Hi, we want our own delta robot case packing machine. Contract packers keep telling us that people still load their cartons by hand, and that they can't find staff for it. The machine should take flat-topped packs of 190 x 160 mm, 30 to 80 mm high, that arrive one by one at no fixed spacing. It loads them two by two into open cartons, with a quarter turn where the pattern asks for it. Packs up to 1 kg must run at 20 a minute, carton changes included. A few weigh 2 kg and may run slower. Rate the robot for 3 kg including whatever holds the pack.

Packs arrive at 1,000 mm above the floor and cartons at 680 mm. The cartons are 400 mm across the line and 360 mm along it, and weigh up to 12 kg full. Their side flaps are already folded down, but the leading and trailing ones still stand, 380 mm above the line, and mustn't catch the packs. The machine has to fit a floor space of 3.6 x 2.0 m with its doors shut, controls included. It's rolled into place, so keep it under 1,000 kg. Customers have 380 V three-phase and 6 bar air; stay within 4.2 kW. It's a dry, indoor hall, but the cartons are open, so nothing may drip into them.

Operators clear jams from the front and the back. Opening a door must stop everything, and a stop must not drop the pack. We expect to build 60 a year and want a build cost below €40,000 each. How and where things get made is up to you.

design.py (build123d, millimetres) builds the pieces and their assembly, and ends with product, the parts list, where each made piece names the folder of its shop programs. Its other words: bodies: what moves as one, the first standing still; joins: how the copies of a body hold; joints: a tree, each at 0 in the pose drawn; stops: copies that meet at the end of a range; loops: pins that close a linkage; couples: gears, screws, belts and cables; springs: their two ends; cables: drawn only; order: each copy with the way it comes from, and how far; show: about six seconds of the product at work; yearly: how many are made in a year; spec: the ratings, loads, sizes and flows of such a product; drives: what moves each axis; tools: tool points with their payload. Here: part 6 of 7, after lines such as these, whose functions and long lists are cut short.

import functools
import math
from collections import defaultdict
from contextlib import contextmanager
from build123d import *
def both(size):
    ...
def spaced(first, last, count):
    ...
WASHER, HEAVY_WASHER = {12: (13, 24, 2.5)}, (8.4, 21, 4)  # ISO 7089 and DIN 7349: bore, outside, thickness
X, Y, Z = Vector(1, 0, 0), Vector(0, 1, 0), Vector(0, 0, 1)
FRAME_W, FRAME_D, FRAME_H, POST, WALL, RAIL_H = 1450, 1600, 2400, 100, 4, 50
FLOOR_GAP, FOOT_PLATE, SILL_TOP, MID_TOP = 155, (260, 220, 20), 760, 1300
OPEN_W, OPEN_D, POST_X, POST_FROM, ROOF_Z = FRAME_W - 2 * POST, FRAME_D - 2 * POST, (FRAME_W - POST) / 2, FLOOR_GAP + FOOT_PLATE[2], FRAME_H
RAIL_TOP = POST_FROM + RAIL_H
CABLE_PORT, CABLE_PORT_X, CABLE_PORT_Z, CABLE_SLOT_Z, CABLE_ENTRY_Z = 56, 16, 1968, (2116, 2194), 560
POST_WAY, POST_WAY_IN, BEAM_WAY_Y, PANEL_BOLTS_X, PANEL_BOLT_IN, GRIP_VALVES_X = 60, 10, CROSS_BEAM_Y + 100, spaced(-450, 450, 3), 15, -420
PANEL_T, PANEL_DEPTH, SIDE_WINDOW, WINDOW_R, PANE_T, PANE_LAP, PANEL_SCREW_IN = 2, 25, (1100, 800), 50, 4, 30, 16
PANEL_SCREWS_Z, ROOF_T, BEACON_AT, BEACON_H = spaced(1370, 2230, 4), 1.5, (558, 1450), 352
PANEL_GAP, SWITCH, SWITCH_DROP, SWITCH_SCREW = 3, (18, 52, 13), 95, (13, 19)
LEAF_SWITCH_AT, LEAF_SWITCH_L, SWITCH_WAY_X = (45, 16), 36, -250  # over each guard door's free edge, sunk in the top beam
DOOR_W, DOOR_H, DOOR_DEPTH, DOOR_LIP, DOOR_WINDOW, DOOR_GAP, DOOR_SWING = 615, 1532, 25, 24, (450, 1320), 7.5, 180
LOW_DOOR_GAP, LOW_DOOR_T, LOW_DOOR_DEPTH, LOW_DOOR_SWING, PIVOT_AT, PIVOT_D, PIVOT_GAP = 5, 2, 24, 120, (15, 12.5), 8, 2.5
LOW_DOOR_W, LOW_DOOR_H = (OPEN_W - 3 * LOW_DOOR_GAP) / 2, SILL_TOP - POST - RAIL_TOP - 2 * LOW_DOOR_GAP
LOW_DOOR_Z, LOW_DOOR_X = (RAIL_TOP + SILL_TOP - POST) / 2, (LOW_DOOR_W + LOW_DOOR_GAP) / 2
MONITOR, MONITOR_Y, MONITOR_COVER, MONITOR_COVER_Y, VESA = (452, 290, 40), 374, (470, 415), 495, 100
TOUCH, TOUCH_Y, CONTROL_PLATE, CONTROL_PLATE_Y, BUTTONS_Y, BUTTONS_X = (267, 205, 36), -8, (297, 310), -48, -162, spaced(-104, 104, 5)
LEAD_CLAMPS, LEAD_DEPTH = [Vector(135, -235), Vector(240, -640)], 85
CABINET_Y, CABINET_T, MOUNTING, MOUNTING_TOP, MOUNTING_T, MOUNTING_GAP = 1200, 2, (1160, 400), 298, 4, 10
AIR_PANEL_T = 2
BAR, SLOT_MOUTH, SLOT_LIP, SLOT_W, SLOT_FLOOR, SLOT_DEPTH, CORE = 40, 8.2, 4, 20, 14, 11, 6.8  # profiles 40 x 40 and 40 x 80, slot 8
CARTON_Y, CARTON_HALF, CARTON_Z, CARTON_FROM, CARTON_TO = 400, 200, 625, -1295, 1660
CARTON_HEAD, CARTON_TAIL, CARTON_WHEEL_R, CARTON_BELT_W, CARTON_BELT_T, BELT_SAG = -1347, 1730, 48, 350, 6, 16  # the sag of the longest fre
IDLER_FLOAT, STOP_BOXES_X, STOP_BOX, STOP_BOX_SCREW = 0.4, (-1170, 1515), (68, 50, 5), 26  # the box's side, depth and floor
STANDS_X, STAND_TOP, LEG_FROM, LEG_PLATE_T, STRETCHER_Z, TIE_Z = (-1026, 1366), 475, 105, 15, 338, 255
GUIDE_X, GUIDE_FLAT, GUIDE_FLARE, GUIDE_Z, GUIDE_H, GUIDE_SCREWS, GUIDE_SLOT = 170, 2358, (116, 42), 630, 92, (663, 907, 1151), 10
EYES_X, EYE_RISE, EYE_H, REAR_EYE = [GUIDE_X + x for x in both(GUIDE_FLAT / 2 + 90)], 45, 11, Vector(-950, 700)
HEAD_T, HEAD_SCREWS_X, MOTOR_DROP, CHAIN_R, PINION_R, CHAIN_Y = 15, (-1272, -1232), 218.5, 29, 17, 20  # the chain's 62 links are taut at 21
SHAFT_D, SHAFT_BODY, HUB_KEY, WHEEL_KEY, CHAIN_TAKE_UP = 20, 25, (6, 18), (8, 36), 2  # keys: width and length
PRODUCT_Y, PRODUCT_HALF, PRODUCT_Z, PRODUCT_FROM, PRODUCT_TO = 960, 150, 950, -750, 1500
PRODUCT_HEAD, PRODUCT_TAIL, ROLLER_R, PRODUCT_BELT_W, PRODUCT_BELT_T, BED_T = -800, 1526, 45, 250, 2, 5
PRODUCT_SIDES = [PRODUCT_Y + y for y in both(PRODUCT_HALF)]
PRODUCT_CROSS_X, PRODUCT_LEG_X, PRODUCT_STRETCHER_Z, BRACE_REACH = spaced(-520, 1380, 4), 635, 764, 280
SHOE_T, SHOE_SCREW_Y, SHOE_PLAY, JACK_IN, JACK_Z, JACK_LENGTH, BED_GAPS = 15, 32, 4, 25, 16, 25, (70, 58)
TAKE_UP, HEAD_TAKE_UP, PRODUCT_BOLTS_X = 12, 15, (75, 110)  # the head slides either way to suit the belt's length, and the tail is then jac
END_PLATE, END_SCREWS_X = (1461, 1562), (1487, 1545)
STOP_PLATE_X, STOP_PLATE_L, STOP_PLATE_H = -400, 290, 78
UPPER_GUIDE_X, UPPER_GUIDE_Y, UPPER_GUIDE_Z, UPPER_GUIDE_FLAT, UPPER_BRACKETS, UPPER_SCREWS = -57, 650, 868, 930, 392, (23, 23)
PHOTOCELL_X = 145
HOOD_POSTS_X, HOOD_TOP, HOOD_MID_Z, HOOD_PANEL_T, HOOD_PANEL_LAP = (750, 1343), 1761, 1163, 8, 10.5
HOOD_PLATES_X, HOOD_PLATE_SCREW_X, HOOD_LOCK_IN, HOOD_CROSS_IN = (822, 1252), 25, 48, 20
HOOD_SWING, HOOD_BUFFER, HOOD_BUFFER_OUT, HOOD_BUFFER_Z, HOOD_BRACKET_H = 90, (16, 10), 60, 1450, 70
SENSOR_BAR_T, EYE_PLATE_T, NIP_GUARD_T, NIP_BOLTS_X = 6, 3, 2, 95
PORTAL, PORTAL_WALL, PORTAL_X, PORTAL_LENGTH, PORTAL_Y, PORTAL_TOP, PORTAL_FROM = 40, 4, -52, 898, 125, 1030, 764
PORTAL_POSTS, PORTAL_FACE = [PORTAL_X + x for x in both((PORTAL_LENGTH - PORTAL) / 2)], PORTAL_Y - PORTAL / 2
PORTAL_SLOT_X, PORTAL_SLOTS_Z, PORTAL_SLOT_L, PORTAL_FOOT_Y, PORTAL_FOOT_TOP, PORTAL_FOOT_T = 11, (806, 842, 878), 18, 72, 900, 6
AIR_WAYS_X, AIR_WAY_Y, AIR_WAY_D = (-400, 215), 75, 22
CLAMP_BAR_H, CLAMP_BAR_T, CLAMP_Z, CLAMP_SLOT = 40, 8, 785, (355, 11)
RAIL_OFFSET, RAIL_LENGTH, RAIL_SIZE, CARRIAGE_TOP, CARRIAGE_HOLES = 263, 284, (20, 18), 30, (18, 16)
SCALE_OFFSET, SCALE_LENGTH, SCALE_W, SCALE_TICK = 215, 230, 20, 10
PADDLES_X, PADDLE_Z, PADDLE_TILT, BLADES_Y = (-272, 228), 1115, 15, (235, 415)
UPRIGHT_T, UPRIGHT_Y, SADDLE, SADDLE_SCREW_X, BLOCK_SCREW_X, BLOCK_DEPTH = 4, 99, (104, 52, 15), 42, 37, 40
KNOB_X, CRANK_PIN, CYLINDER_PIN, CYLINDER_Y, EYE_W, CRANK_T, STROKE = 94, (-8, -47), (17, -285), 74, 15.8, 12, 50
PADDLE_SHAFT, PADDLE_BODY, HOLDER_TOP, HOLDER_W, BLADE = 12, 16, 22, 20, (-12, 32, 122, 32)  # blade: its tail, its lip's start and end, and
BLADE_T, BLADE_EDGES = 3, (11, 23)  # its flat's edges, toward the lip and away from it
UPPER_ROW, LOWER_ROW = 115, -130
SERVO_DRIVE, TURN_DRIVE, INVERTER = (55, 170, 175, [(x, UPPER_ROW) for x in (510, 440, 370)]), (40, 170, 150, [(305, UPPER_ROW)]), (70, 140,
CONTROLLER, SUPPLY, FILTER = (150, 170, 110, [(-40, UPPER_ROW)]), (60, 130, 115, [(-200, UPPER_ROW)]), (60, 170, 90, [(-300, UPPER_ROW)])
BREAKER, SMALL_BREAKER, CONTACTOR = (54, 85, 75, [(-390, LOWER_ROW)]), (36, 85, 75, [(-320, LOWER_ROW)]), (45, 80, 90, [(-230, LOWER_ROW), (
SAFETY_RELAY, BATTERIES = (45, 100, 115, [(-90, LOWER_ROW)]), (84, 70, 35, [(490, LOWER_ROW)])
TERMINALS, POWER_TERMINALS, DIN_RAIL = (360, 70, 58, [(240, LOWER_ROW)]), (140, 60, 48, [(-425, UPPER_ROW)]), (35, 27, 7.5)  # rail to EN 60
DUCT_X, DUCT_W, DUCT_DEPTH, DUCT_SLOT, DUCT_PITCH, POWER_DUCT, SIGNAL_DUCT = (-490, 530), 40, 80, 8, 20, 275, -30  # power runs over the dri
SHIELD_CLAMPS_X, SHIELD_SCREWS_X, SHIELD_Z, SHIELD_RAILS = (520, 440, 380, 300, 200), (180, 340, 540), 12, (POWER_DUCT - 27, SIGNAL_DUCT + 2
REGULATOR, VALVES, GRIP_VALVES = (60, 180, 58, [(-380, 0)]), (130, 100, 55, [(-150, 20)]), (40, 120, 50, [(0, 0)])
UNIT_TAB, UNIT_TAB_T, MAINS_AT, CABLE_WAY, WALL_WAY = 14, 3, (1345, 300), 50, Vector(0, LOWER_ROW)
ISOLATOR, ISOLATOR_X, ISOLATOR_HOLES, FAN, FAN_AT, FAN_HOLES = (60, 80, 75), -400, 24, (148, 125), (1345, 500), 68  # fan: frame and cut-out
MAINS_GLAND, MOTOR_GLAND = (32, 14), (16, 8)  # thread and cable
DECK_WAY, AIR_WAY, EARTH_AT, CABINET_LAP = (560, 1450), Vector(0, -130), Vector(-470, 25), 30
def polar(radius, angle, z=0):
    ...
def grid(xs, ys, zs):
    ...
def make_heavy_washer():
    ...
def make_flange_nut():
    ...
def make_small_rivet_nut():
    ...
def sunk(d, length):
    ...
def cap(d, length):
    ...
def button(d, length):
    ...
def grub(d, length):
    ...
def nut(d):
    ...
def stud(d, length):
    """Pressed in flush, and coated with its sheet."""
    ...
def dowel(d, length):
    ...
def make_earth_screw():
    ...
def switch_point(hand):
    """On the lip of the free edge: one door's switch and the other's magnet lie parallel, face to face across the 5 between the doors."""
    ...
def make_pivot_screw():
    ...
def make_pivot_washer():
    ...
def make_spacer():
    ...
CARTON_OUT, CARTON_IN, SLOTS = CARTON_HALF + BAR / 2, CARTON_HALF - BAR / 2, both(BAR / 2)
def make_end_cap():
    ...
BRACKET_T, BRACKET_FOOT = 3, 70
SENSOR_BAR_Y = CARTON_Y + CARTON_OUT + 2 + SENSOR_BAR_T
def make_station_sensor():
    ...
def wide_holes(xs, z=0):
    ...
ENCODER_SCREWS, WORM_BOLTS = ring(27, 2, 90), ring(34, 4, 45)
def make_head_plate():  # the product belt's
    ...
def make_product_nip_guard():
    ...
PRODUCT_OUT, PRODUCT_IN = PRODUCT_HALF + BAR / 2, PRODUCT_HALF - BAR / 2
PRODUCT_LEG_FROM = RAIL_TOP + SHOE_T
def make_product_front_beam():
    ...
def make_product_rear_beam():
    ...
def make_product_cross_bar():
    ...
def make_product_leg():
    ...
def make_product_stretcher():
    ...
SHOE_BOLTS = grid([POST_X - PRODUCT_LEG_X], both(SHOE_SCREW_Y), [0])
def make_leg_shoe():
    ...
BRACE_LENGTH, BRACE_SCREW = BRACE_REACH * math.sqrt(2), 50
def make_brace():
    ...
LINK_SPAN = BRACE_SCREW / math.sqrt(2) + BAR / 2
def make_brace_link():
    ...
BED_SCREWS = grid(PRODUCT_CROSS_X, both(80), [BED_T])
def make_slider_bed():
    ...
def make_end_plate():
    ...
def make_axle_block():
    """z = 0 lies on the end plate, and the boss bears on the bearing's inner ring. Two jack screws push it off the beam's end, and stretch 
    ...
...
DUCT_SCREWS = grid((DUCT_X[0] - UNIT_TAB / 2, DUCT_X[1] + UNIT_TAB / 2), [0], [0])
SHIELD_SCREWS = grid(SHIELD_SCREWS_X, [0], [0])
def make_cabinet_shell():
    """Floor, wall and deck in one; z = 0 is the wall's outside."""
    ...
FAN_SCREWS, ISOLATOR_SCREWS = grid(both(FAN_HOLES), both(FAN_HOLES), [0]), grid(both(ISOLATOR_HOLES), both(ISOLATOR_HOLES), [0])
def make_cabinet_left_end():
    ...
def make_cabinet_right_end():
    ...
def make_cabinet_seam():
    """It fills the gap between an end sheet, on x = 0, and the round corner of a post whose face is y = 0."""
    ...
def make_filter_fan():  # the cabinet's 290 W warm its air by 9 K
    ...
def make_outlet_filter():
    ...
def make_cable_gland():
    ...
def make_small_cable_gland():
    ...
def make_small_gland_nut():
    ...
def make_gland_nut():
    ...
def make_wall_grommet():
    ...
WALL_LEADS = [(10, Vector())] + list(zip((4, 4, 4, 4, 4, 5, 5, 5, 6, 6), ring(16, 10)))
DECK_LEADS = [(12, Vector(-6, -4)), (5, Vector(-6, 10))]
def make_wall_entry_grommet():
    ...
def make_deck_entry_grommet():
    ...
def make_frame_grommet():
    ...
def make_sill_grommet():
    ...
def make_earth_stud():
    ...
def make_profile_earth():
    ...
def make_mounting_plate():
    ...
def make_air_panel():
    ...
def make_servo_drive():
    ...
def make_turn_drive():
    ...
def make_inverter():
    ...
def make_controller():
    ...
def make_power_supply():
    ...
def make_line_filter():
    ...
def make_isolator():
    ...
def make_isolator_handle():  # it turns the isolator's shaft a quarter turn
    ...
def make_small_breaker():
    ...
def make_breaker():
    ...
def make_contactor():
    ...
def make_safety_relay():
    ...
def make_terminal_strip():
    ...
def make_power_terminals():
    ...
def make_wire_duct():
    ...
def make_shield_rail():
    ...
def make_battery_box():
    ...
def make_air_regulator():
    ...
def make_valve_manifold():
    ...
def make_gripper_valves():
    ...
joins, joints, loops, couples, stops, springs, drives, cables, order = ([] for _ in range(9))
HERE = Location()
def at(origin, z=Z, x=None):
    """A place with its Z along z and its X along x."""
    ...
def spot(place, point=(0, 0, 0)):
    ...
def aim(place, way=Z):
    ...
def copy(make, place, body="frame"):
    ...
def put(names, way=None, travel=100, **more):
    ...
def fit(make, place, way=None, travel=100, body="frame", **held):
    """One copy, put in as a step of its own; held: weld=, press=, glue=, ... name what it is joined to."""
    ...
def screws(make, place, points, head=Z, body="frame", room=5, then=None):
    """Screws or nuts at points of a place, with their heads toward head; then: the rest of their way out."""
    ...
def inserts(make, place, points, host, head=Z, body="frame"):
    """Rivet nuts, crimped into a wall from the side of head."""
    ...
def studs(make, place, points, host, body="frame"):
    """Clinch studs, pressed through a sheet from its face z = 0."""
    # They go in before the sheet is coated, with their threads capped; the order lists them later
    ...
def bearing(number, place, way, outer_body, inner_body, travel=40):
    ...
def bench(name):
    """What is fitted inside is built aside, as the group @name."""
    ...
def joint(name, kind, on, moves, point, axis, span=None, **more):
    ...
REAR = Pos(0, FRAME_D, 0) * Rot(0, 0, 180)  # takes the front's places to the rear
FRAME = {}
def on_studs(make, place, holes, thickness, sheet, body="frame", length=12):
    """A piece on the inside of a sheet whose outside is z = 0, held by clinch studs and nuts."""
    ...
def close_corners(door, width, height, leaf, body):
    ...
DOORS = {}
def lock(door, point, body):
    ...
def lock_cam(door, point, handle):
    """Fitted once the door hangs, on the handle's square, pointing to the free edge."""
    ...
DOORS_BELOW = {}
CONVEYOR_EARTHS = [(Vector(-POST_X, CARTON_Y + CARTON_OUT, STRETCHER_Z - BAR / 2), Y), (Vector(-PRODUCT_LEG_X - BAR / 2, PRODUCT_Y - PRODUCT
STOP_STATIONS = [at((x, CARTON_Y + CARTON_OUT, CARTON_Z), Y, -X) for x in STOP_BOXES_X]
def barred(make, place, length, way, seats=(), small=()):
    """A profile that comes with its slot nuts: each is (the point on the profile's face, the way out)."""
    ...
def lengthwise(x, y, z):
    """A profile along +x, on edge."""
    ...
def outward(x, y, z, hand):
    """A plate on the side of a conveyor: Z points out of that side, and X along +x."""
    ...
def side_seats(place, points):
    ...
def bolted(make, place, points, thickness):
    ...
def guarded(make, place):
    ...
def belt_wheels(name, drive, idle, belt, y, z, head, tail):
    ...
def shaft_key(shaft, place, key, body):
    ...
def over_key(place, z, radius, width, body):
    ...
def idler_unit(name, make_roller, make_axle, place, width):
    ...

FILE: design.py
def product_side(hand):
    """Beam, legs, stretcher and brace of one side, built flat."""
    y, inner, under = PRODUCT_Y + hand * PRODUCT_HALF, PRODUCT_Y + hand * PRODUCT_IN, PRODUCT_Z - BAR
    face, inward, slope = outward(0, PRODUCT_Y + hand * PRODUCT_OUT, PRODUCT_Z, hand), Y * -hand, (X + Z).normalized()
    low, high = Vector(PRODUCT_LEG_X + BAR, inner, under - BRACE_REACH), Vector(PRODUCT_LEG_X + BAR + BRACE_REACH, inner, under)
    links = [(low + slope * BRACE_SCREW, -X), (high - slope * BRACE_SCREW, Z)]
    with bench(f"product side {hand}") as group:
        seats = [(Vector(UPPER_GUIDE_X + x + dx, y - BAR / 2, PRODUCT_STRETCHER_Z + BAR / 2), -Y) for x in both(UPPER_BRACKETS) for dx in SLOTS]
        sensor = [(Vector(PHOTOCELL_X, y - BAR / 2, PRODUCT_STRETCHER_Z - BAR / 2), -Y)]
        barred(make_product_stretcher, lengthwise(BAR - PRODUCT_LEG_X, y, PRODUCT_STRETCHER_Z), 2 * PRODUCT_LEG_X, None, *([seats, sensor] if hand < 0 else []))
        for end in both(1):
            leg = at((end * PRODUCT_LEG_X, y, PRODUCT_LEG_FROM), Z, X * end)
            barred(make_product_leg, leg, under, X * end, [(links[0][0] - X * LINK_SPAN, inward)] * (end > 0), [CONVEYOR_EARTHS[1]] * (end < 0 and hand < 0))
            screws(cap(8, 90), leg, grid([BAR - SLOT_DEPTH], [0], [PRODUCT_STRETCHER_Z - PRODUCT_LEG_FROM + z for z in SLOTS]), X)
            fit(make_leg_shoe, leg * Pos(0, 0, -SHOE_T), -Z)
            screws(cap(8, 25), leg, grid(SLOTS, [0], [9 - SHOE_T]), -Z)
        seats = side_seats(face, wide_holes([PRODUCT_HEAD + x for x in PRODUCT_BOLTS_X] + [END_SCREWS_X[0]] + [x + dx for x in HOOD_PLATES_X for dx in both(HOOD_PLATE_SCREW_X)]))
        seats += [(links[1][0] + Z * LINK_SPAN, inward)] + [((STOP_PLATE_X + p.X, y, PRODUCT_Z + BAR), Z) for p in STOP_PLATE_SCREWS if hand > 0]
        nip = at((PRODUCT_HEAD, inner, PRODUCT_Z), inward, X)
        barred(make_product_front_beam if hand < 0 else make_product_rear_beam, lengthwise(PRODUCT_FROM, y, PRODUCT_Z), PRODUCT_TO - PRODUCT_FROM, Z, seats + side_seats(nip, wide_holes([NIP_BOLTS_X])))
        guarded(make_product_nip_guard, nip)
        screws(cap(8, 90), HERE, grid([x + dx for x in both(PRODUCT_LEG_X) for dx in SLOTS], [y], [PRODUCT_Z + BAR - SLOT_DEPTH]))
        barred(make_brace, at(Vector(low.X, y, low.Z) - slope * BAR, slope, (X - Z).normalized()), BRACE_LENGTH + 2 * BAR, X - Z, [(point, inward) for point, _ in links])
        for point, way in links:
            link = at(point, inward, way)
            fit(make_brace_link, link, inward, 30)
            screws(button(8, 12), link, grid([0, LINK_SPAN], [0], [BRACKET_T]))
    return group

def product_conveyor():
    sides = {hand: outward(0, PRODUCT_Y + hand * PRODUCT_OUT, PRODUCT_Z, hand) for hand in both(1)}
    middle, tail, shaft_body = outward(PRODUCT_HEAD, PRODUCT_Y, PRODUCT_Z, 1), outward(PRODUCT_TAIL, PRODUCT_Y, PRODUCT_Z, 1), "product shaft"
    with bench("product conveyor") as group:
        put(product_side(-1))
        for x in PRODUCT_CROSS_X:
            barred(make_product_cross_bar, at((x, PRODUCT_Y - PRODUCT_IN, PRODUCT_Z + BAR / 2), Y), 2 * PRODUCT_IN, Y, small=[((x, PRODUCT_Y + y, PRODUCT_Z + BAR), Z) for y in both(80)])
        bed = Pos(0, PRODUCT_Y, PRODUCT_Z + BAR)
        fit(make_slider_bed, bed, Z)
        screws(sunk(5, 12), bed, BED_SCREWS)
        with bench("drive roller") as unit:
            shaft = fit(make_product_shaft, middle, body=shaft_body)
            drum = fit(make_drive_roller, middle, Y, 450, shaft_body)
            screws(grub(8, 10), middle, [(SHAFT_BODY / 2 - 1 + 10, 0, PRODUCT_BELT_W / 2 + 10)], X, shaft_body)
        put(unit, Y, 450)
        with bench("product idler") as unit:
            roller = idler_unit("product", make_product_idler, make_product_axle, tail, PRODUCT_BELT_W)
        put(unit, X, 150)
        belt = fit(make_product_belt, middle, Y, 450)
        put(product_side(1), Y)
        for hand in both(1):
            head, way = sides[hand] * Pos(PRODUCT_HEAD, 0, 0), Y * hand
            screws(cap(8, 50), HERE, grid(PRODUCT_CROSS_X, [PRODUCT_Y + hand * (PRODUCT_OUT - SLOT_DEPTH)], [PRODUCT_Z + BAR / 2]), way)
            with bench(f"product head {hand}") as unit:
                holder = fit(make_head_plate, head)
                outer, inner = bearing(6004, head, -way, "frame", shaft_body)
                joins.extend([[outer, holder, "press"], [inner, shaft, "press"]])
            put(unit, way, 120)
            bolted(cap(8, 25), head, wide_holes(PRODUCT_BOLTS_X), HEAD_T)
            fit(make_axle_block, outward(0, PRODUCT_Y + hand * PRODUCT_OUT, PRODUCT_Z, -hand), way)
            fit(make_end_plate, sides[hand], way)
            bolted(button(8, 20), sides[hand], wide_holes(END_SCREWS_X), 10)
            screws(grub(6, JACK_LENGTH), HERE, grid([PRODUCT_TO + JACK_LENGTH], [PRODUCT_Y + hand * (PRODUCT_OUT - JACK_IN)], [PRODUCT_Z + z for z in both(JACK_Z)]), X, room=45)
        shaft_key(shaft, middle, WORM_KEY, shaft_body)
        motor = sides[1] * Pos(PRODUCT_HEAD, 0, HEAD_T) * Rot(0, 0, 180)
        case, output = copy(make_worm_case, motor), copy(make_worm_output, middle * Pos(0, 0, WORM_AT), shaft_body)
        put([case, output], Y)
        bolted(cap(6, 20), motor, WORM_BOLTS, 8)
        over_key(middle, WORM_AT + 75, *WORM_KEY[1:3], shaft_body)
        encoder = sides[-1] * Pos(PRODUCT_HEAD, 0, HEAD_T)
        put([copy(make_belt_encoder, encoder), copy(make_encoder_hub, encoder, shaft_body)], -Y)
        screws(grub(4, 6), encoder, [(SHAFT_D / 2 + 6, 0, 30)], X, shaft_body)
        bolted(cap(4, 12), encoder, ENCODER_SCREWS, 2)
        guide = Pos(STOP_PLATE_X, PRODUCT_Y + PRODUCT_IN - 2, PRODUCT_Z + BAR)
        fit(make_product_guide, guide, Z)
        screws(button(8, 12), guide, [p + Z * 2 for p in STOP_PLATE_SCREWS])
        screws(make_station_sensor, HERE, [(PHOTOCELL_X, PRODUCT_Y - PRODUCT_OUT, PRODUCT_STRETCHER_Z - BAR / 2)], -Y)
    put(group, path=[[0, 0, 10], [-2400, 0, 0]])
    for end in both(1):
        for y in PRODUCT_SIDES:
            shoe = at((end * PRODUCT_LEG_X, y, PRODUCT_LEG_FROM), Z, X * end)
            screws(make_heavy_washer, shoe, SHOE_BOLTS)
            bolted(cap(8, 35), shoe, SHOE_BOLTS, HEAVY_WASHER[2])
    belt_wheels("product", drum, roller, belt, PRODUCT_Y, PRODUCT_Z, PRODUCT_HEAD, PRODUCT_TAIL)
    drives.append({"joint": "product belt", "by": [case, output], "rated": 10, "peak": 20, "speed": 540})


def upper_guide():
    brackets = [Pos(UPPER_GUIDE_X + x, PRODUCT_Y - PRODUCT_OUT, 0) for x in both(UPPER_BRACKETS)]
    for bracket in brackets:
        fit(make_upper_bracket, bracket, -Y)
        screws(button(8, 12), bracket, grid(SLOTS, [-BRACKET_T], [PRODUCT_STRETCHER_Z + BAR / 2]), -Y)
    fit(make_upper_guide, at((UPPER_GUIDE_X, UPPER_GUIDE_Y, UPPER_GUIDE_Z - GUIDE_H / 2), Z, -X), -Y)
    holes = [p + Vector(UPPER_GUIDE_X + x, UPPER_GUIDE_Y, UPPER_GUIDE_Z) for x in both(UPPER_BRACKETS) for p in UPPER_HOLES]
    screws(button(5, 12), HERE, holes, -Y)
    screws(nut(5), HERE, [p + Y * (2 + BRACKET_T) for p in holes], Y)


HOOD_BRACKET = Pos(HOOD_POSTS_X[0], PRODUCT_Y - PRODUCT_OUT, HOOD_BUFFER_Z)


def hood_wall(hand):
    y, start, top_z = PRODUCT_Y + hand * PRODUCT_HALF, HOOD_POSTS_X[0] + BAR / 2, HOOD_TOP - BAR / 2
    with bench(f"hood wall {hand}") as group:
        barred(make_hood_rail, lengthwise(start, y, HOOD_LOW_Z), HOOD_GAP, None, [((x + dx, y + hand * BAR / 2, HOOD_LOW_Z), Y * hand) for x in HOOD_PLATES_X for dx in both(HOOD_PLATE_SCREW_X)])
        fit(make_hood_skirt, outward(HOOD_X, y, (HOOD_LOW_Z + HOOD_MID_Z) / 2, -hand), Z)
        fit(make_hood_rail if hand > 0 else make_hood_sill, lengthwise(start, y, HOOD_MID_Z), Z)
        if hand > 0:
            fit(make_hood_back, outward(HOOD_X, y, (HOOD_MID_Z + top_z) / 2, -1), Z)
        for end, x in zip(both(1), HOOD_POSTS_X):
            upright = at((x, y, HOOD_FLOOR), Z, X * end)
            seats = [(spot(HOOD_BRACKET, p), -Y) for p in HOOD_BRACKET_SCREWS if hand < 0 and end < 0]
            barred(make_hood_post, upright, HOOD_TOP - HOOD_FLOOR, X * end, seats, [((x + BAR / 2, y, p.Y), X) for p in HOOD_END_SCREWS[:2] if end > 0])
            screws(cap(8, 45), upright, grid([BAR / 2 - SLOT_DEPTH], [0], [HOOD_LOW_Z - HOOD_FLOOR, HOOD_MID_Z - HOOD_FLOOR]), X)
        rail = fit(make_hood_top_rail, at((HOOD_X + hand * (HOOD_GAP / 2 + BAR), y, top_z), X * -hand, Z), Z)
        screws(cap(8, 50), HERE, grid(HOOD_POSTS_X, [y], [HOOD_TOP - SLOT_DEPTH]))
        fit(make_end_cap, at((HOOD_POSTS_X[1] + BAR / 2, y, top_z), X), X, 20, press=rail)
    return group


def hood_door():
    body, sill_z, y = "hood door", HOOD_MID_Z + BAR / 2, PRODUCT_SIDES[0]
    door, pivot = at((HOOD_X, y - PIVOT_AT[1], (sill_z + HOOD_TOP - BAR) / 2), Y, -X), Pos(HOOD_PIVOT_X, y, 0)
    stop = screws(cap(5, 8), HERE, [HOOD_STOP])[0]
    with bench(body) as group:
        leaf = fit(make_hood_door, door, body=body)
        close_corners(door, *HOOD_DOOR, leaf, body)
        handle = lock(door, HOOD_LOCK, body)
    fit(make_pivot_washer, pivot * Pos(0, 0, sill_z), Z, 20)
    put(group, -Y)
    screws(make_pivot_screw, pivot, [(0, 0, sill_z + 5)], room=60, then=Y * 100)
    screws(make_pivot_screw, pivot, [(0, 0, HOOD_TOP - BAR - 5)], -Z, room=60, then=Y * 100)
    lock_cam(door, HOOD_LOCK, handle)
    joint(body, "hinge", "frame", body, spot(pivot, Z * sill_z), -Z, [0, HOOD_SWING], holds_by="hand", after={handle: 90})  # shut, the lock's cam holds it
    fit(make_door_stop_bracket, HOOD_BRACKET, -Y)
    screws(button(8, 12), HOOD_BRACKET, [p - Y * BRACKET_T for p in HOOD_BRACKET_SCREWS], -Y)
    buffer = screws(make_door_buffer, HOOD_BRACKET, [HOOD_BUFFER_FOOT], X)[0]
    screws(nut(5), HOOD_BRACKET, [HOOD_BUFFER_FOOT - X * BRACKET_T], -X)
    stops.extend({"joint": body, "at": angle, "between": [leaf, other]} for angle, other in ((0, stop), (HOOD_SWING, buffer)))


def hood():
    top_z, crossings = HOOD_TOP - BAR / 2, (HOOD_POSTS_X[0] + HOOD_CROSS_IN, HOOD_X, HOOD_POSTS_X[1] - HOOD_CROSS_IN)
    camera = Pos(HOOD_X, PRODUCT_Y, HOOD_TOP - BAR)
    with bench("hood") as group:
        put(hood_wall(-1))
        for x in crossings:
            barred(make_product_cross_bar, at((x, PRODUCT_Y - PRODUCT_IN, top_z), Y), 2 * PRODUCT_IN, Y, small=[(spot(camera, p), -Z) for p in CAMERA_SCREWS if x == HOOD_X])
        fit(make_camera, camera, -Z)
        screws(button(5, 12), camera, [p - Z * 4 for p in CAMERA_SCREWS], -Z)
        for a, b in zip(crossings, crossings[1:]):
            fit(make_hood_lid, at(((a + b) / 2, PRODUCT_Y, top_z), -Z), Y, 300)
        put(hood_wall(1), Y)
        for hand in both(1):
            screws(cap(8, 50), HERE, grid(crossings, [PRODUCT_Y + hand * (PRODUCT_OUT - SLOT_DEPTH)], [top_z]), Y * hand)
        hood_door()
        end = at((HOOD_POSTS_X[1] + BAR / 2, PRODUCT_Y, 0), X, Y)
        fit(make_hood_end, end, X)
        bolted(button(5, 10), end, HOOD_END_SCREWS, ROOF_T)
    put(group, Z)
    for hand in both(1):
        for x in HOOD_PLATES_X:
            strap = at((x, PRODUCT_Y + hand * PRODUCT_OUT, PRODUCT_Z), Y * hand, X * -hand)
            fit(make_hood_plate, strap, Y * hand, 30)
            bolted(button(8, 12), strap, HOOD_PLATE_SCREWS, BRACKET_T)


# ---------------------------------------------------------------- Flap station
CYLINDERS = []


def flap_folder(x, hand, name, rail, clamp_bar):
    """hand: 1 on the left. Its side view has X toward the middle of the station and Y up."""
    def view(y):
        return at((x, y, PADDLE_Z), Y * -hand, X * hand)

    slide, paddle, barrel_body, rod_body = (f"{name} {part}" for part in ("setting", "paddle", "cylinder", "piston"))
    front, saddle, housing = Z * hand, Pos(x, PORTAL_Y, PORTAL_TOP), at((x, BLOCK_Y, PADDLE_Z), -Y, X)
    fit(make_guide_rail, rail, Z)
    screws(cap(5, 20), rail, [p + Z * RAIL_FLOOR for p in RAIL_HOLES[1:-1]])
    carriage = fit(make_carriage, saddle, X * hand, 200, slide)
    ends = screws(make_rail_stop, rail, [RAIL_HOLES[k] + Z * RAIL_FLOOR for k in (0, -1)])
    fit(make_saddle, saddle * Pos(0, 0, CARRIAGE_TOP), Z, body=slide)
    screws(cap(5, 16), saddle, [p + Z * (SADDLE[2] - 6) for p in CARRIAGE_SCREWS], Z, slide)
    holder = fit(make_bearing_block, housing, Z, body=slide)
    screws(cap(6, 25), saddle, grid(both(BLOCK_SCREW_X), [0], [CARRIAGE_TOP + SADDLE[2] + 16]), Z, slide)
    rings = [bearing(6001, at((x, y, PADDLE_Z), way), -way, slide, paddle) for y, way in ((BLOCK_Y, Y), (BLOCK_Y + BLOCK_DEPTH, -Y))]
    joins.extend([outer, holder, "press"] for outer, _ in rings)
    fit(make_upright, view(UPRIGHT_Y + UPRIGHT_T / 2), -Y, body=slide)
    screws(button(5, 12), view(UPRIGHT_Y), SADDLE_BOLTS, front, slide)
    behind = at(spot(view(UPRIGHT_Y + UPRIGHT_T + CLAMP_BAR_T), KNOB_AT), Y, X * hand)
    with bench(f"{name} clamp nut") as group:
        tab = fit(make_clamp_nut, behind, body=slide)
        fit(dowel(6, 20), behind * Pos(NUT_PIN - Z * (CLAMP_BAR_T + UPRIGHT_T)), -Y, 20, slide, press=tab)
    put(group, Y, 20)
    screws(make_star_knob, view(UPRIGHT_Y), [KNOB_AT], front, slide)
    fit(make_cylinder_foot, view(EYE_BACK + FOOT_T / 2), -Y, body=slide)
    screws(cap(5, 30), view(EYE_BACK), FOOT_BOLTS, front, slide)
    screws(nut(5), view(UPRIGHT_Y + UPRIGHT_T), FOOT_BOLTS, -front, slide)
    span = [spot(rail).X - x + side * (RAIL_HOLES[-1].X - (CARRIAGE_L + RAIL_STOP_D) / 2) for side in both(1)]
    joint(slide, "slide", "frame", slide, spot(saddle, Z * RAIL_SIZE[1] / 2), X, span, holds_by=[tab, clamp_bar], after={f"{name} stroke": STROKE})
    stops.extend({"joint": slide, "at": end, "between": [carriage, stop]} for end, stop in zip(span, ends))
    tilted, down = [view(y) * Rot(0, 0, PADDLE_TILT) for y in BLADES_Y], aim(view(0), Vector(CRANK_PIN).normalized())
    fit(make_paddle_shaft, at((x, EYE_BACK, PADDLE_Z), Y, down), Y, 80, paddle)
    for place in tilted:
        fit(make_blade_holder, place, Y, 240, paddle)
        screws(grub(6, 8), place, [polar(PADDLE_BODY / 2 - 1 + 8, FLAT_ANGLE)], polar(1, FLAT_ANGLE), paddle)
        top = place * at((0, HOLDER_TOP, 0), Y, X)
        fit(make_left_blade if hand > 0 else make_right_blade, top, aim(top), 30, paddle)
        screws(button(5, 10), top, [p + Z * BLADE_T for p in BLADE_SCREWS], Z, paddle)
    crank = at((x, EYE_BACK, PADDLE_Z), Y, down)
    fit(make_crank, crank, -Y, 40, paddle)
    fit(make_crank_washer, crank * Pos(0, 0, -2), -Y, 20, paddle)
    screws(button(6, 12), crank, [(0, 0, -2)], -Z, paddle)
    screws(grub(6, 16), at((x, EYE_BACK + CRANK_T, PADDLE_Z), -down), [Z * (PADDLE_SHAFT / 2 - 1 + 16)], Z, paddle)
    low, high = (spot(view(CYLINDER_Y), Vector(p)) for p in (CYLINDER_PIN, CRANK_PIN))
    along = (high - low).normalized()
    cylinder = at(low, along, Y.cross(along) * hand)
    CYLINDERS.append((barrel_body, cylinder))
    barrel, piston = copy(make_cylinder_barrel, cylinder, barrel_body), copy(make_piston_rod, cylinder, rod_body)
    put([barrel, piston], -Y, 40)
    screws(make_pivot_screw, HERE, [low - Y * 8], -Y, slide)
    screws(make_pivot_screw, HERE, [high - Y * 8], -Y, paddle)
    joint(paddle, "hinge", slide, paddle, (x, PORTAL_Y, PADDLE_Z), Y * hand)
    joint(barrel_body, "hinge", slide, barrel_body, low, Y)
    joint(f"{name} stroke", "slide", barrel_body, rod_body, low + along * CYLINDER_CAPS[2], along, [0, STROKE])
    loops.append({"between": [rod_body, paddle], "at": high, "axis": Y})
    drives.append({"joint": f"{name} stroke", "by": [barrel, piston], "rated": 188, "peak": 250, "speed": 170})  # at 6 and at 8 bar


def station():
    with bench("station") as group:
        beam = fit(make_portal_beam, Pos(PORTAL_X, PORTAL_Y, PORTAL_TOP - PORTAL / 2))
        posts = [fit(make_portal_post, Pos(x, PORTAL_Y, 0), -Z, weld=beam) for x in PORTAL_POSTS]
        inserts(make_small_rivet_nut, Pos(PORTAL_X, PORTAL_Y, PORTAL_TOP - PORTAL / 2), RAIL_NUTS, beam)
        clamp_bar = fit(make_clamp_bar, at((PORTAL_X, UPRIGHT_Y + UPRIGHT_T, CLAMP_Z), Y), -Y, weld=posts)
        for x in PORTAL_POSTS:
            fit(make_portal_foot, Pos(x, PORTAL_FACE, 0), -Y)
            screws(button(4, 12), Pos(x, PORTAL_FACE, 0), grid(both(PORTAL_SLOT_X), [-PORTAL_FOOT_T], PORTAL_SLOTS_Z), -Y)
        for x, hand, name in zip(PADDLES_X, (1, -1), ("left", "right")):
            rule = at((PORTAL_X - hand * SCALE_OFFSET, PORTAL_FACE, PORTAL_TOP - PORTAL / 4), -Y, X * hand)
            fit(make_scale, rule, -Y, glue=beam)
            flap_folder(x, hand, name, Pos(PORTAL_X - hand * RAIL_OFFSET, PORTAL_Y, PORTAL_TOP), clamp_bar)
    put(group, path=[[0, 0, 30], [0, -700, 0]])
    for x in PORTAL_POSTS:
        screws(button(6, 20), Pos(x, PORTAL_FACE, 0), PORTAL_FOOT_SCREWS)


# ---------------------------------------------------------------- Cabinet and air panel
CABINET = at((0, CABINET_Y, CABINET_Z), Y, -X)
MOUNTING_FACE = at((0, CABINET_Y + CABINET_T + MOUNTING_GAP + MOUNTING_T, LOW_DOOR_Z), Y, -X)
AIR_FACE = at((0, POST, LOW_DOOR_Z), -Y, X)
ISOLATOR_FACE = REAR * at((ISOLATOR_X, POST, SILL_TOP - POST / 2), Y, Z)
WALL_ENTRY, DECK_ENTRY = CABINET * Pos(WALL_WAY + Y * (LOW_DOOR_Z - CABINET_Z)), at((*DECK_WAY, SILL_TOP + CABINET_T), -Z)
FRAME_EARTHS, SHELL_EARTH = grid((480, -480), [FRAME_D - 70], [RAIL_TOP]) + [Vector(-POST_X, 700, RAIL_TOP)], Vector(400, 1470, RAIL_TOP + CABINET_T)
DOOR_EARTHS = {f"rear {which} lower door": Vector(hand * (LOW_DOOR_W / 2 - 60), -120, LOW_DOOR_T) for hand, which in ((1, "left"), (-1, "right"))}
GRIP_VALVES_FACE = at((GRIP_VALVES_X, POST, FRAME_H - POST / 2), Y, Z)


def mount_units(face, makes, units):
    for make, unit in zip(makes, units):
        for place in unit[3]:
            fit(make, face * Pos(place), aim(face), unit[2] + 40)
            screws(button(4, 8), face * Pos(place), [p + Z * UNIT_TAB_T for p in unit_screws(unit)])


def main_switch():
    """Its handle is on the operator's side of the rear sill, outside the guard."""
    handle = ISOLATOR_FACE * at(Z * -POST, -Z, Y)
    fit(make_isolator, ISOLATOR_FACE, -Y, 130)
    screws(button(4, 8), ISOLATOR_FACE, [p + Z * UNIT_TAB_T for p in unit_screws(ISOLATOR)])
    fit(make_isolator_handle, handle, Y, 30)
    screws(button(4, 10), handle, [p + Z * 4 for p in ISOLATOR_SCREWS])


def cabinet():
    with bench("cabinet") as group:
        shell = fit(make_cabinet_shell, CABINET)
        fit(make_earth_stud, Pos(SHELL_EARTH), Z, 30, weld=shell)
        for hand, x, make in ((-1, -OPEN_W / 2, make_cabinet_left_end), (1, OPEN_W / 2 - CABINET_T, make_cabinet_right_end)):
            fit(make, at((x, CABINET_Y, CABINET_Z), X, Y), X * hand, weld=shell)
            fit(make_cable_gland if hand > 0 else make_small_cable_gland, at((hand * OPEN_W / 2, *MAINS_AT), X * hand), X * hand, 40)
            screws(make_gland_nut if hand > 0 else make_small_gland_nut, HERE, [(hand * (OPEN_W / 2 - CABINET_T), *MAINS_AT)], X * -hand)
        studs(stud(5, 25), CABINET, [p + Y * (LOW_DOOR_Z - CABINET_Z) for p in MOUNTING_BOLTS], shell)
        fit(make_wall_entry_grommet, WALL_ENTRY, -Y, 20, snap=shell)
        fit(make_deck_entry_grommet, DECK_ENTRY, Z, 20, snap=shell)
        for point in MOUNTING_BOLTS:
            fit(make_spacer, MOUNTING_FACE * Pos(point - Z * (MOUNTING_T + MOUNTING_GAP)), Y, 30)
        with bench("control panel") as panel:
            back = fit(make_mounting_plate, MOUNTING_FACE * Pos(0, 0, -MOUNTING_T))
            fit(make_frame_grommet, MOUNTING_FACE * at(WALL_WAY, -Z), Y, 20, snap=back)
            mount_units(MOUNTING_FACE, [make_servo_drive, make_turn_drive, make_inverter, make_controller, make_power_supply, make_line_filter, make_breaker, make_small_breaker, make_contactor, make_safety_relay, make_battery_box], PANEL_UNITS)
            for make, unit in ((make_terminal_strip, TERMINALS), (make_power_terminals, POWER_TERMINALS)):
                fit(make, MOUNTING_FACE * Pos(unit[3][0]), Y, 200)
                screws(button(4, 8), MOUNTING_FACE * Pos(unit[3][0]), [p + Z for p in rail_screws(unit)])
            for y in SHIELD_RAILS:
                fit(make_shield_rail, MOUNTING_FACE * Pos(0, y, 0), Y, 200)
                screws(button(4, 8), MOUNTING_FACE * Pos(0, y, UNIT_TAB_T), SHIELD_SCREWS)
            for y in (POWER_DUCT, SIGNAL_DUCT):
                fit(make_wire_duct, MOUNTING_FACE * Pos(0, y, 0), Y, 200, glue=back)
                screws(button(4, 8), MOUNTING_FACE * Pos(0, y, 2), DUCT_SCREWS)
            screws(make_earth_screw, MOUNTING_FACE, [EARTH_AT])
        put(panel, Y, 450)
        screws(nut(5), MOUNTING_FACE, MOUNTING_BOLTS)
        for hand, breather in zip(both(1), (make_outlet_filter, make_filter_fan)):
            vent = at((hand * OPEN_W / 2, *FAN_AT), X * hand, Y * hand)
            fit(breather, vent, X * hand)
            screws(button(4, 12), vent, [p + Z * 5 for p in FAN_SCREWS])
            screws(make_flange_nut, vent, [p - Z * CABINET_T for p in FAN_SCREWS], -Z)
    put(group, path=[[0, -100, 0], [0, 0, 50], [1500, 0, 0]])
    screws(button(4, 8), CABINET, LIP_SCREWS, -Z)
    screws(button(4, 8), CABINET, DECK_SCREWS, Y)
    for hand, sheet in zip(both(1), ("Cabinet left end-1", "Cabinet right end-1")):
        seam = copy(make_cabinet_seam, at((hand * OPEN_W / 2, FRAME_D - POST, CABINET_Z + CABINET_T / 2), Z * hand, X * hand))
        put(seam, in_place="poured")
        joins.append([seam, sheet, "glue"])


def earth_studs():
    """Welded on, and masked when the frame is coated."""
    for point, host in zip(FRAME_EARTHS, (FRAME["rear"]["rail"], FRAME["rear"]["rail"], FRAME["sides"][0][0])):
        fit(make_earth_stud, Pos(point), Z, 30, weld=host)


def frame_grommets():
    for side, wall in ((HERE, "front"), (REAR, "rear")):
        fit(make_frame_grommet, side * at((-OPEN_W / 2, POST / 2 + POST_WAY_IN, CABLE_ENTRY_Z), -X), aim(side, X), 20, snap=FRAME[wall]["posts"][0])
        fit(make_sill_grommet, side * at((SWITCH_WAY_X, POST, FRAME_H - POST / 2), -Y), aim(side, Y), 20, snap=FRAME[wall]["top"])
    for hand, row in zip(both(1), FRAME["sides"]):
        fit(make_frame_grommet, Pos(hand * POST_X, BEAM_WAY_Y, ROOF_Z), -Z, 20, snap=row[2])

def pneumatics():
    back = AIR_FACE * Pos(0, 0, -AIR_PANEL_T)
    with bench("air panel") as group:
        panel = fit(make_air_panel, back)
        fit(make_wall_grommet, back * Pos(AIR_WAY), Y, 20, snap=panel)
        for make, unit in zip((make_air_regulator, make_valve_manifold), AIR_UNITS):
            on_studs(make, back * Pos(unit[3][0]), unit_screws(unit), UNIT_TAB_T, panel)
    put(group, Y)
    screws(button(4, 8), back, AIR_PANEL_SCREWS, -Z)
    for x in AIR_WAYS_X:
        for z, out in ((SILL_TOP, Z), (SILL_TOP - POST, -Z)):
            fit(make_sill_grommet, at((x, AIR_WAY_Y, z), -out), out, 20, snap="Front sill-1")
    mount_units(GRIP_VALVES_FACE, [make_gripper_valves], [GRIP_VALVES])


# ---------------------------------------------------------------- Cables and tubes
LEAD, GREY_LEAD, EARTH, AIR_BLUE, AIR_CLEAR = "black rubber", "grey plastic", "#8fb020 plastic", "#6f8fd0 plastic", "#e4e4e6 plastic"
BEND, TRUNK_D, CONDUIT_D, UNDER_Z, DROP_Y = 3.2, 14, 26, 255, CABINET_Y - 38
WALL_LANES = {size: [spot(WALL_ENTRY, p) for d, p in WALL_LEADS if d == size] for size, _ in WALL_LEADS}
DECK_LANES = {d: spot(DECK_ENTRY, p) for d, p in DECK_LEADS}
STRIP_WAYS = spaced(-160, 160, 21)
# Each duct's lanes, across it and up from the plate; the thick cables lie on its floor
DUCT_LANES = {duct: [(duct + y, z) for z in spaced(25, 70, 7) for y in ys] for duct, ys in ((POWER_DUCT, (4, 13)), (SIGNAL_DUCT, spaced(-9, 9, 4)))}
POWER_TRUNK, SIGNAL_TRUNK, BUTTON_TRUNK = [(y, SHIELD_Z) for y in (POWER_DUCT + 9, SIGNAL_DUCT - 9, SIGNAL_DUCT + 9)]
RISER_X = 548  # the cables from the post and the deck come to the ducts' open ends here


def on(place, *points):
    return [spot(place, p) for p in points]


def laid(d, *corners, body="frame"):
    """Straight runs between the corners, with bends of over three diameters."""
    corners = [Vector(c) for c in corners]
    ways = [(b - a).normalized() for a, b in zip(corners, corners[1:])]
    points = [[body, corners[0], ways[0]]]
    for corner, before, after in zip(corners[1:], ways, ways[1:]):
        leg = BEND * d * math.tan(math.radians(before.get_angle(after)) / 2)
        if leg > 0.5:
            points += [[body, corner - before * leg, before], [body, corner + after * leg, after]]
    return points + [[body, corners[-1], ways[-1]]]


def hung(*points, body="frame"):
    """A free curve through the points; the first and the last only give its way in and out."""
    points = [Vector(p) for p in points]
    return [[body, here, ((here - before).normalized() + (after - here).normalized()).normalized()] for before, here, after in zip(points, points[1:], points[2:])]


def cable(d, finish, *corners, body="frame", lead=()):
    """lead: what comes before the corners, laid or hung."""
    cables.append({"d": d, "finish": finish, "through": [*lead, *(laid(d, *corners, body=body) if corners else [])]})


def terminal(unit, k=0, row=1, across=0):
    """A point on the upper or lower terminals of a unit in the cabinet."""
    x, y = unit[3][k]
    return spot(MOUNTING_FACE, (x + across, y + row * (unit[1] / 2 - 12), unit[2]))


def in_duct(x, lane):
    return spot(MOUNTING_FACE, (x, *lane))


def slot_at(x):
    return DUCT_PITCH * round(x / DUCT_PITCH)


def from_duct(d, lane, unit, k=0, across=0, slot_x=None):
    """Corners from a lane of a duct, out through a slot, into the unit's terminals on that side."""
    (x, y), height, depth = unit[3][k], unit[1], unit[2] - 4
    row = 1 if lane[0] > y else -1
    wall = (POWER_DUCT if lane[0] > UPPER_ROW else SIGNAL_DUCT) - row * DUCT_W / 2
    x, y, slot_x = x + across, y + row * (height / 2 - 4), slot_x or slot_at(x + across)
    near, far = (y + row * BEND * d,) * 2 if abs(depth - lane[1]) > 2 * BEND * d else spaced(y, wall, 4)[1:3]
    return on(MOUNTING_FACE, (slot_x, *lane), (slot_x, far, lane[1]), (x, near, depth), (x, y, depth))


def strip_way():
    return TERMINALS, 0, STRIP_WAYS.pop(0)


def to_duct_end(lane, y, x=RISER_X):
    """Corners from the depth y in the cabinet to a duct's open end."""
    mouth = in_duct(-x, lane)
    return [(x, y, mouth.Z), mouth]


def land(start, end, out=0):
    """Corners from a point in the cabinet, across in front of the units, onto a terminal."""
    (x, _, z), y = start, CABINET_Y + 235 + out
    return [(x, y, z), (end.X, y, end.Z), end]


AXES = [(SERVO_DRIVE, k) for k in range(3)] + [(TURN_DRIVE, 0)]


def cabinet_wiring():
    """The supply's short links and the bus go straight from unit to unit; all else lies in the ducts."""
    def wire(d, a, b):
        cable(d, GREY_LEAD, a, *land(a, b))

    def ducted(d, duct, a, b):
        lane = DUCT_LANES[duct].pop(0)
        cable(d, GREY_LEAD, *from_duct(d, lane, *a)[::-1], *from_duct(d, lane, *b))

    row = ISOLATOR[1] / 2 - 12
    feed = spot(ISOLATOR_FACE, (0, -row, ISOLATOR[2]))
    cable(MAINS_GLAND[1], LEAD, (FRAME_W / 2, *MAINS_AT), (feed.X, *MAINS_AT), (feed.X, MAINS_AT[0], feed.Z), feed)
    for breaker, up in zip((BREAKER, SMALL_BREAKER), both(10)):
        start = spot(ISOLATOR_FACE, (up, row, ISOLATOR[2]))
        out = start - Y * (55 + up)
        down = out - Z * (80 + 2 * up)
        cable(8, GREY_LEAD, start, out, down, *land(down, terminal(breaker, 0, -1)))
    for a, b in ((terminal(BREAKER), terminal(FILTER, 0, -1)), (terminal(FILTER), terminal(CONTACTOR)), (terminal(CONTACTOR, 0, -1), terminal(CONTACTOR, 1)),
                 (terminal(CONTACTOR, 1, -1), terminal(POWER_TERMINALS, 0, -1, 40)), (terminal(SMALL_BREAKER), terminal(SUPPLY, 0, -1))):
        wire(8, a, b)
    fan = Vector(OPEN_W / 2 - 62, FAN_AT[0] + 50, FAN_AT[1] - 56)
    lane = DUCT_LANES[SIGNAL_DUCT].pop(0)
    cable(4, GREY_LEAD, fan, (RISER_X, fan.Y, fan.Z), *to_duct_end(lane, fan.Y - 50), *from_duct(4, lane, *strip_way()))
    for (unit, k), across in zip(AXES + [(INVERTER, 0), (INVERTER, 1)], spaced(-35, 65, 6)):
        ducted(7, POWER_DUCT, (POWER_TERMINALS, 0, across), (unit, k, -12))
    for (unit, k), across in zip(AXES, spaced(30, -30, 4)):
        ducted(3, SIGNAL_DUCT, (BATTERIES, 0, across), (unit, k, -12))
    chain = [(CONTROLLER, 0), (INVERTER, 1), (INVERTER, 0)] + AXES[::-1]
    for a, b in zip(chain, chain[1:]):
        wire(4, terminal(*a, across=12), terminal(*b, across=-12))
    for source in ((SUPPLY, 0, 20), (CONTROLLER, 0, 60), (SAFETY_RELAY, 0, 14)):
        ducted(5, SIGNAL_DUCT, source, strip_way())
    for k in range(2):
        ducted(4, SIGNAL_DUCT, (SAFETY_RELAY, 0, 8 * k - 14), (CONTACTOR, k, 12))


def earthing():
    """From the power strip's earth terminals to the mounting plate and the frame; from the frame to the cabinet, its doors and both conveyors."""
    lugs, start = [point + Z * 14 for point in FRAME_EARTHS], terminal(POWER_TERMINALS, 0, -1, -45)
    cable(4, EARTH, start, *land(start, spot(MOUNTING_FACE, EARTH_AT + Z * 5)))
    start = terminal(POWER_TERMINALS, 0, -1, -15)
    cable(4, EARTH, start, (start.X, lugs[0].Y, start.Z), (lugs[0].X, lugs[0].Y, start.Z), lugs[0])
    cable(4, EARTH, lugs[0], lugs[0] + Z * 30, SHELL_EARTH + Z * 44, SHELL_EARTH + Z * 14)
    for lug, (body, point) in zip(lugs, DOOR_EARTHS.items()):
        door = DOORS_BELOW[body]
        cable(4, EARTH, lead=hung(lug - Z, lug, lug + Vector(0, -20, 190), lug + Z * 250) + [[body, spot(door, point + Z * 14), -aim(door)]])
    for point, out in CONVEYOR_EARTHS:
        screws(make_profile_earth, HERE, [point], out)
        cable(4, EARTH, lugs[2], (lugs[2].X, lugs[2].Y, point.Z), (point.X, point.Y + out.Y * 40, point.Z), point + out * 5.5)


def to_cabinet(d, *corners, end=None, motor=None, lead=()):
    """On from the last corner through the cabinet's wall, and along the signal duct to the terminal strip or another end; a motor's cable keeps out of that duct."""
    hole, (x, _, z) = WALL_LANES[d].pop(0), corners[-1]
    if motor:
        inside = land(hole, motor)
    else:
        lane, entry = DUCT_LANES[SIGNAL_DUCT].pop(0), spot(MOUNTING_FACE.inverse(), hole)
        inside = on(MOUNTING_FACE, (entry.X, entry.Y, lane[1]), (slot_at(entry.X), SIGNAL_DUCT - DUCT_W, lane[1]), (slot_at(entry.X), *lane)) + from_duct(d, lane, *(end or strip_way()))
    cable(d, LEAD, *corners, (x, DROP_Y, z), (hole.X, DROP_Y, hole.Z), *inside, lead=lead)


def down_the_post(d, dx, dy, *corners, end=None, lane=None, lead=()):
    """On down the rear right post and along a duct: to the terminal strip or another end, or, in a lane of its own, to where its sheath ends."""
    x, y, z = POST_X + dx, FRAME_D - POST / 2 - POST_WAY_IN + dy, CABLE_ENTRY_Z + dx
    way = lane or DUCT_LANES[SIGNAL_DUCT].pop(0)
    inside = [in_duct(end, lane)] if lane else from_duct(d, way, *(end or strip_way()))
    cable(d, LEAD, *corners, (x, y, corners[-1].Z), (x, y, z), (RISER_X, y, z), *to_duct_end(way, y - 130), *inside, lead=lead)


def field_wiring():
    front, slot_z = CARTON_Y - CARTON_OUT, CARTON_Z - BAR / 2
    to_cabinet(10, (CARTON_HEAD + 39, 305, CARTON_Z - MOTOR_DROP - 12), (CARTON_HEAD + 39, 305, 350), (-1170, 300, 362), (-1095, 300, 432), (-1030, 300, 400), (-960, 250, 335), (-540, 250, 335), (-540, 500, UNDER_Z), motor=terminal(INVERTER, 1, -1))
    for x, side in zip(EYES_X, both(1)):  # along the beam's lower slot
        stand = STANDS_X[side > 0]
        to_cabinet(4, (x, front - 12, CARTON_Z + BAR / 2 + EYE_RISE), (x, front - 12, slot_z + 15), (stand + side * 20, front - 12, slot_z - 8), (stand - side * 45, front - 10, slot_z), (stand - side * 75, front + 7, slot_z),
                   (side * 680, front + 7, slot_z), (side * 640, front - 25, slot_z), (side * 570, front - 25, slot_z), (side * 570, front - 25, UNDER_Z))
    to_cabinet(4, (REAR_EYE.X, SENSOR_BAR_Y + 14, REAR_EYE.Y + EYE_RISE), (REAR_EYE.X, SENSOR_BAR_Y + 14, slot_z), (-555, SENSOR_BAR_Y + 14, slot_z))
    for box, side in zip(STOP_STATIONS, both(1)):
        gland = spot(box, (0, -STOP_BOX[0] / 2, STOP_BOX[1] / 2))
        to_cabinet(5, gland, gland - Z * 30, (side * 535, gland.Y, gland.Z - 30))
    sensor = Vector(PHOTOCELL_X, PRODUCT_Y - PRODUCT_OUT - 10, PRODUCT_STRETCHER_Z - BAR / 2 - 11)
    to_cabinet(4, sensor, sensor - Z * 50)
    encoder = Vector(PRODUCT_HEAD, PRODUCT_Y - PRODUCT_OUT - HEAD_T - 18, PRODUCT_Z - 22)
    to_cabinet(5, encoder, encoder - Z * 260, (-570, encoder.Y, encoder.Z - 260))
    camera = Vector(HOOD_X - 22, PRODUCT_Y, HOOD_TOP - BAR - 40)
    to_cabinet(6, camera, camera + Vector(-230, 0, 0), (795, 1065, 1600), (795, 1065, 1100), (580, 1065, 1100), (580, 1145, 1040), (580, 1145, 690), (550, 1110, 620), end=(CONTROLLER, 0, -20))
    motor = Vector(PRODUCT_HEAD, PRODUCT_Y + WORM_AT + 55, PRODUCT_Z - 230)
    lane = (POWER_DUCT + 1, SHIELD_Z)
    cable(MOTOR_GLAND[1], LEAD, motor, motor - Z * 120, (-720, MAINS_AT[0], 450), (-720, *MAINS_AT), (-580, *MAINS_AT), *to_duct_end(lane, MAINS_AT[0], -580), *from_duct(MOTOR_GLAND[1], lane, INVERTER, 0, 8, SHIELD_CLAMPS_X[-1]))
    valves = spot(AIR_FACE, (VALVES[3][0][0] + VALVES[0] / 2, VALVES[3][0][1], 25))
    way = spot(AIR_FACE, AIR_WAY + X * 8)
    to_cabinet(6, valves, (way.X, valves.Y, valves.Z), (way.X, valves.Y, way.Z), way + Y * 35, (way.X, way.Y + 35, UNDER_Z))
    port, beacon = Vector(POST_X - CABLE_PORT_X, FRAME_D - POST, CABLE_PORT_Z), Vector(*BEACON_AT, FRAME_H + 30)
    down_the_post(5, -16, -20, port + Vector(0, -12, 4), port + Vector(0, 10, 4), lead=hung(beacon + Z, beacon, beacon - Z * 60, (589, 1465, 2200), (645, 1465, 2015), port + Vector(0, -30, 4)))


# From the control door's lower clamp to the deck the leads lie in a loop 610 long, of which the door takes 315 at 180 degrees
DOOR_LOOP = [(525, 1500, 815), (450, 1465, 790), (385, 1420, 835), (405, 1395, 910), (490, 1410, 925), (558, 1440, 865)]


def door_wiring():
    # Adhesive ties hold the thin leads along the doors and the profiles
    start, side = switch_point(1) + Vector(SWITCH[0], -SWITCH[1], SWITCH[2]) / 2, DOOR_W / 2 - 32
    lead = laid(4, *on(DOORS["left door"], start, start - Y * 45, (-side, start.Y - 85, start.Z), (-side, start.Y - 135, 14), (-side, -710, 14), (side - 6, -710, 14), (side - 6, -710, 45)), body="left door")
    sill = Vector(-572, POST + 18, SILL_TOP - 10)  # the loop to here is 310 long, and the door takes 210 at 180 degrees
    lead += hung((-570, -45, 820), (-548, -25, 850), (-545, 45, 865), (-555, 120, 850), (-570, 135, 790), sill)
    to_cabinet(4, sill, (sill.X, sill.Y, UNDER_Z), lead=lead)
    for side in (HERE, REAR):
        for x, off in zip(both(LEAF_SWITCH_AT[0]), both(3)):
            y, z = LEAF_SWITCH_AT[1], FRAME_H - POST / 2 + off
            out = on(side, (x, y, ROOF_Z + LEAF_SWITCH_L), (x, y, z + 15), (SWITCH_WAY_X, POST / 2, z), (SWITCH_WAY_X, POST + 20, z))
            if side is HERE:
                hole = Vector(POST_X + off, BEAM_WAY_Y - 16, FRAME_H - POST / 2 + 16)
                down_the_post(4, 12 + off, -14, *out, (480, POST + 20, z), (605, 240, z - 110), hole - Z * 110, hole)
            else:
                port = Vector(POST_X - CABLE_PORT_X + 2 * off, FRAME_D - POST, CABLE_PORT_Z)
                down_the_post(4, off, -18, *out, (570 + off, 1475, z), (589 + 2 * off, 1465, 2200), port - Y * 40, port + Y * 10)
    body, door = "control door", DOORS["control door"]
    port = Vector(POST_X - CABLE_PORT_X, FRAME_D - POST, CABLE_PORT_Z - 4)
    lead = laid(6, *on(door, (90, MONITOR_Y - MONITOR[1] / 2, 25), (90, MONITOR_Y - MONITOR[1] / 2 - 25, 25), (150, MONITOR_Y - MONITOR[1] / 2 - 25, 60), (220, 230, 60)), body=body)
    loop = hung((530, 1540, 1760), (540, 1480, 1745), (580, 1410, 1745), (635, 1420, 1770), (655, 1470, 1810), (652, 1462, 1925), port - Y * 30)  # 140 more than the door takes at 180 degrees
    down_the_post(6, -16, -8, port - Y * 12, port + Y * 10, end=(CONTROLLER, 0, -60), lead=lead + loop)
    backs = [Vector(x, BUTTONS_Y, 45 - PANEL_T) for x in BUTTONS_X]
    for a, b in zip(backs, backs[1:]):
        for pole in both(Y * 4):
            cable(3, GREY_LEAD, *on(door, *[p + pole for p in (a + X * 4, a + Vector(4, 0, 14), b + Vector(-4, 0, 14), b - X * 4)]), body=body)
    upper, lower = LEAD_CLAMPS
    buttons, screen = BUTTON_TRUNK, DUCT_LANES[SIGNAL_DUCT].pop(0)
    fork = in_duct(SAFETY_RELAY[3][0][0] - 50, buttons)
    for d, start, dy, lane, inside in ((12, backs[0] - Y * 2, 0, buttons, [fork]), (5, Vector(80, TOUCH_Y - 80, TOUCH[2] - PANEL_T), 10, screen, from_duct(5, screen, CONTROLLER, 0, -40))):
        depth, hole = LEAD_DEPTH + dy, DECK_LANES[d]
        lead = laid(d, *on(door, start, (start.X, start.Y, depth), (upper.X, start.Y, depth), upper + Vector(0, -5, depth)), body=body)
        lead += hung(*on(door, upper + Z * depth, (100, -310, depth), (82, -400, depth), (112, -505, depth), (185, -565, depth), lower + Z * depth), body=body)
        lead += laid(d, *on(door, *[lower + Vector(0, y, depth) for y in (5, -5)]), body=body)
        lead += hung(spot(door, lower + Z * depth), *[Vector(p) - Y * dy for p in DOOR_LOOP], hole)
        cable(d, LEAD, hole + Z * 30, hole - Z * 150, *to_duct_end(lane, hole.Y), *inside, lead=lead)
    for d, end in ((5, (SAFETY_RELAY, 0, 4)), (6, strip_way())):  # the stop button's cores, and the other buttons'
        cable(d, GREY_LEAD, fork, *from_duct(d, buttons, *end))


def round_the_shaft(start, end, z):
    """Corners under the base plate, from one point above it to another."""
    a, b = (math.degrees(math.atan2(p.Y, p.X)) for p in (start, end))
    turn = (b - a + 180) % 360 - 180
    count = math.ceil(abs(turn) / 65)
    if math.hypot(end.X - start.X, end.Y - start.Y) < 50:
        return [start, Vector(start.X, start.Y, -15), end]
    return [start, Vector(start.X, start.Y, z), *[polar(90, a + turn * k / count, z) for k in range(1, count)], Vector(end.X, end.Y, z), end]
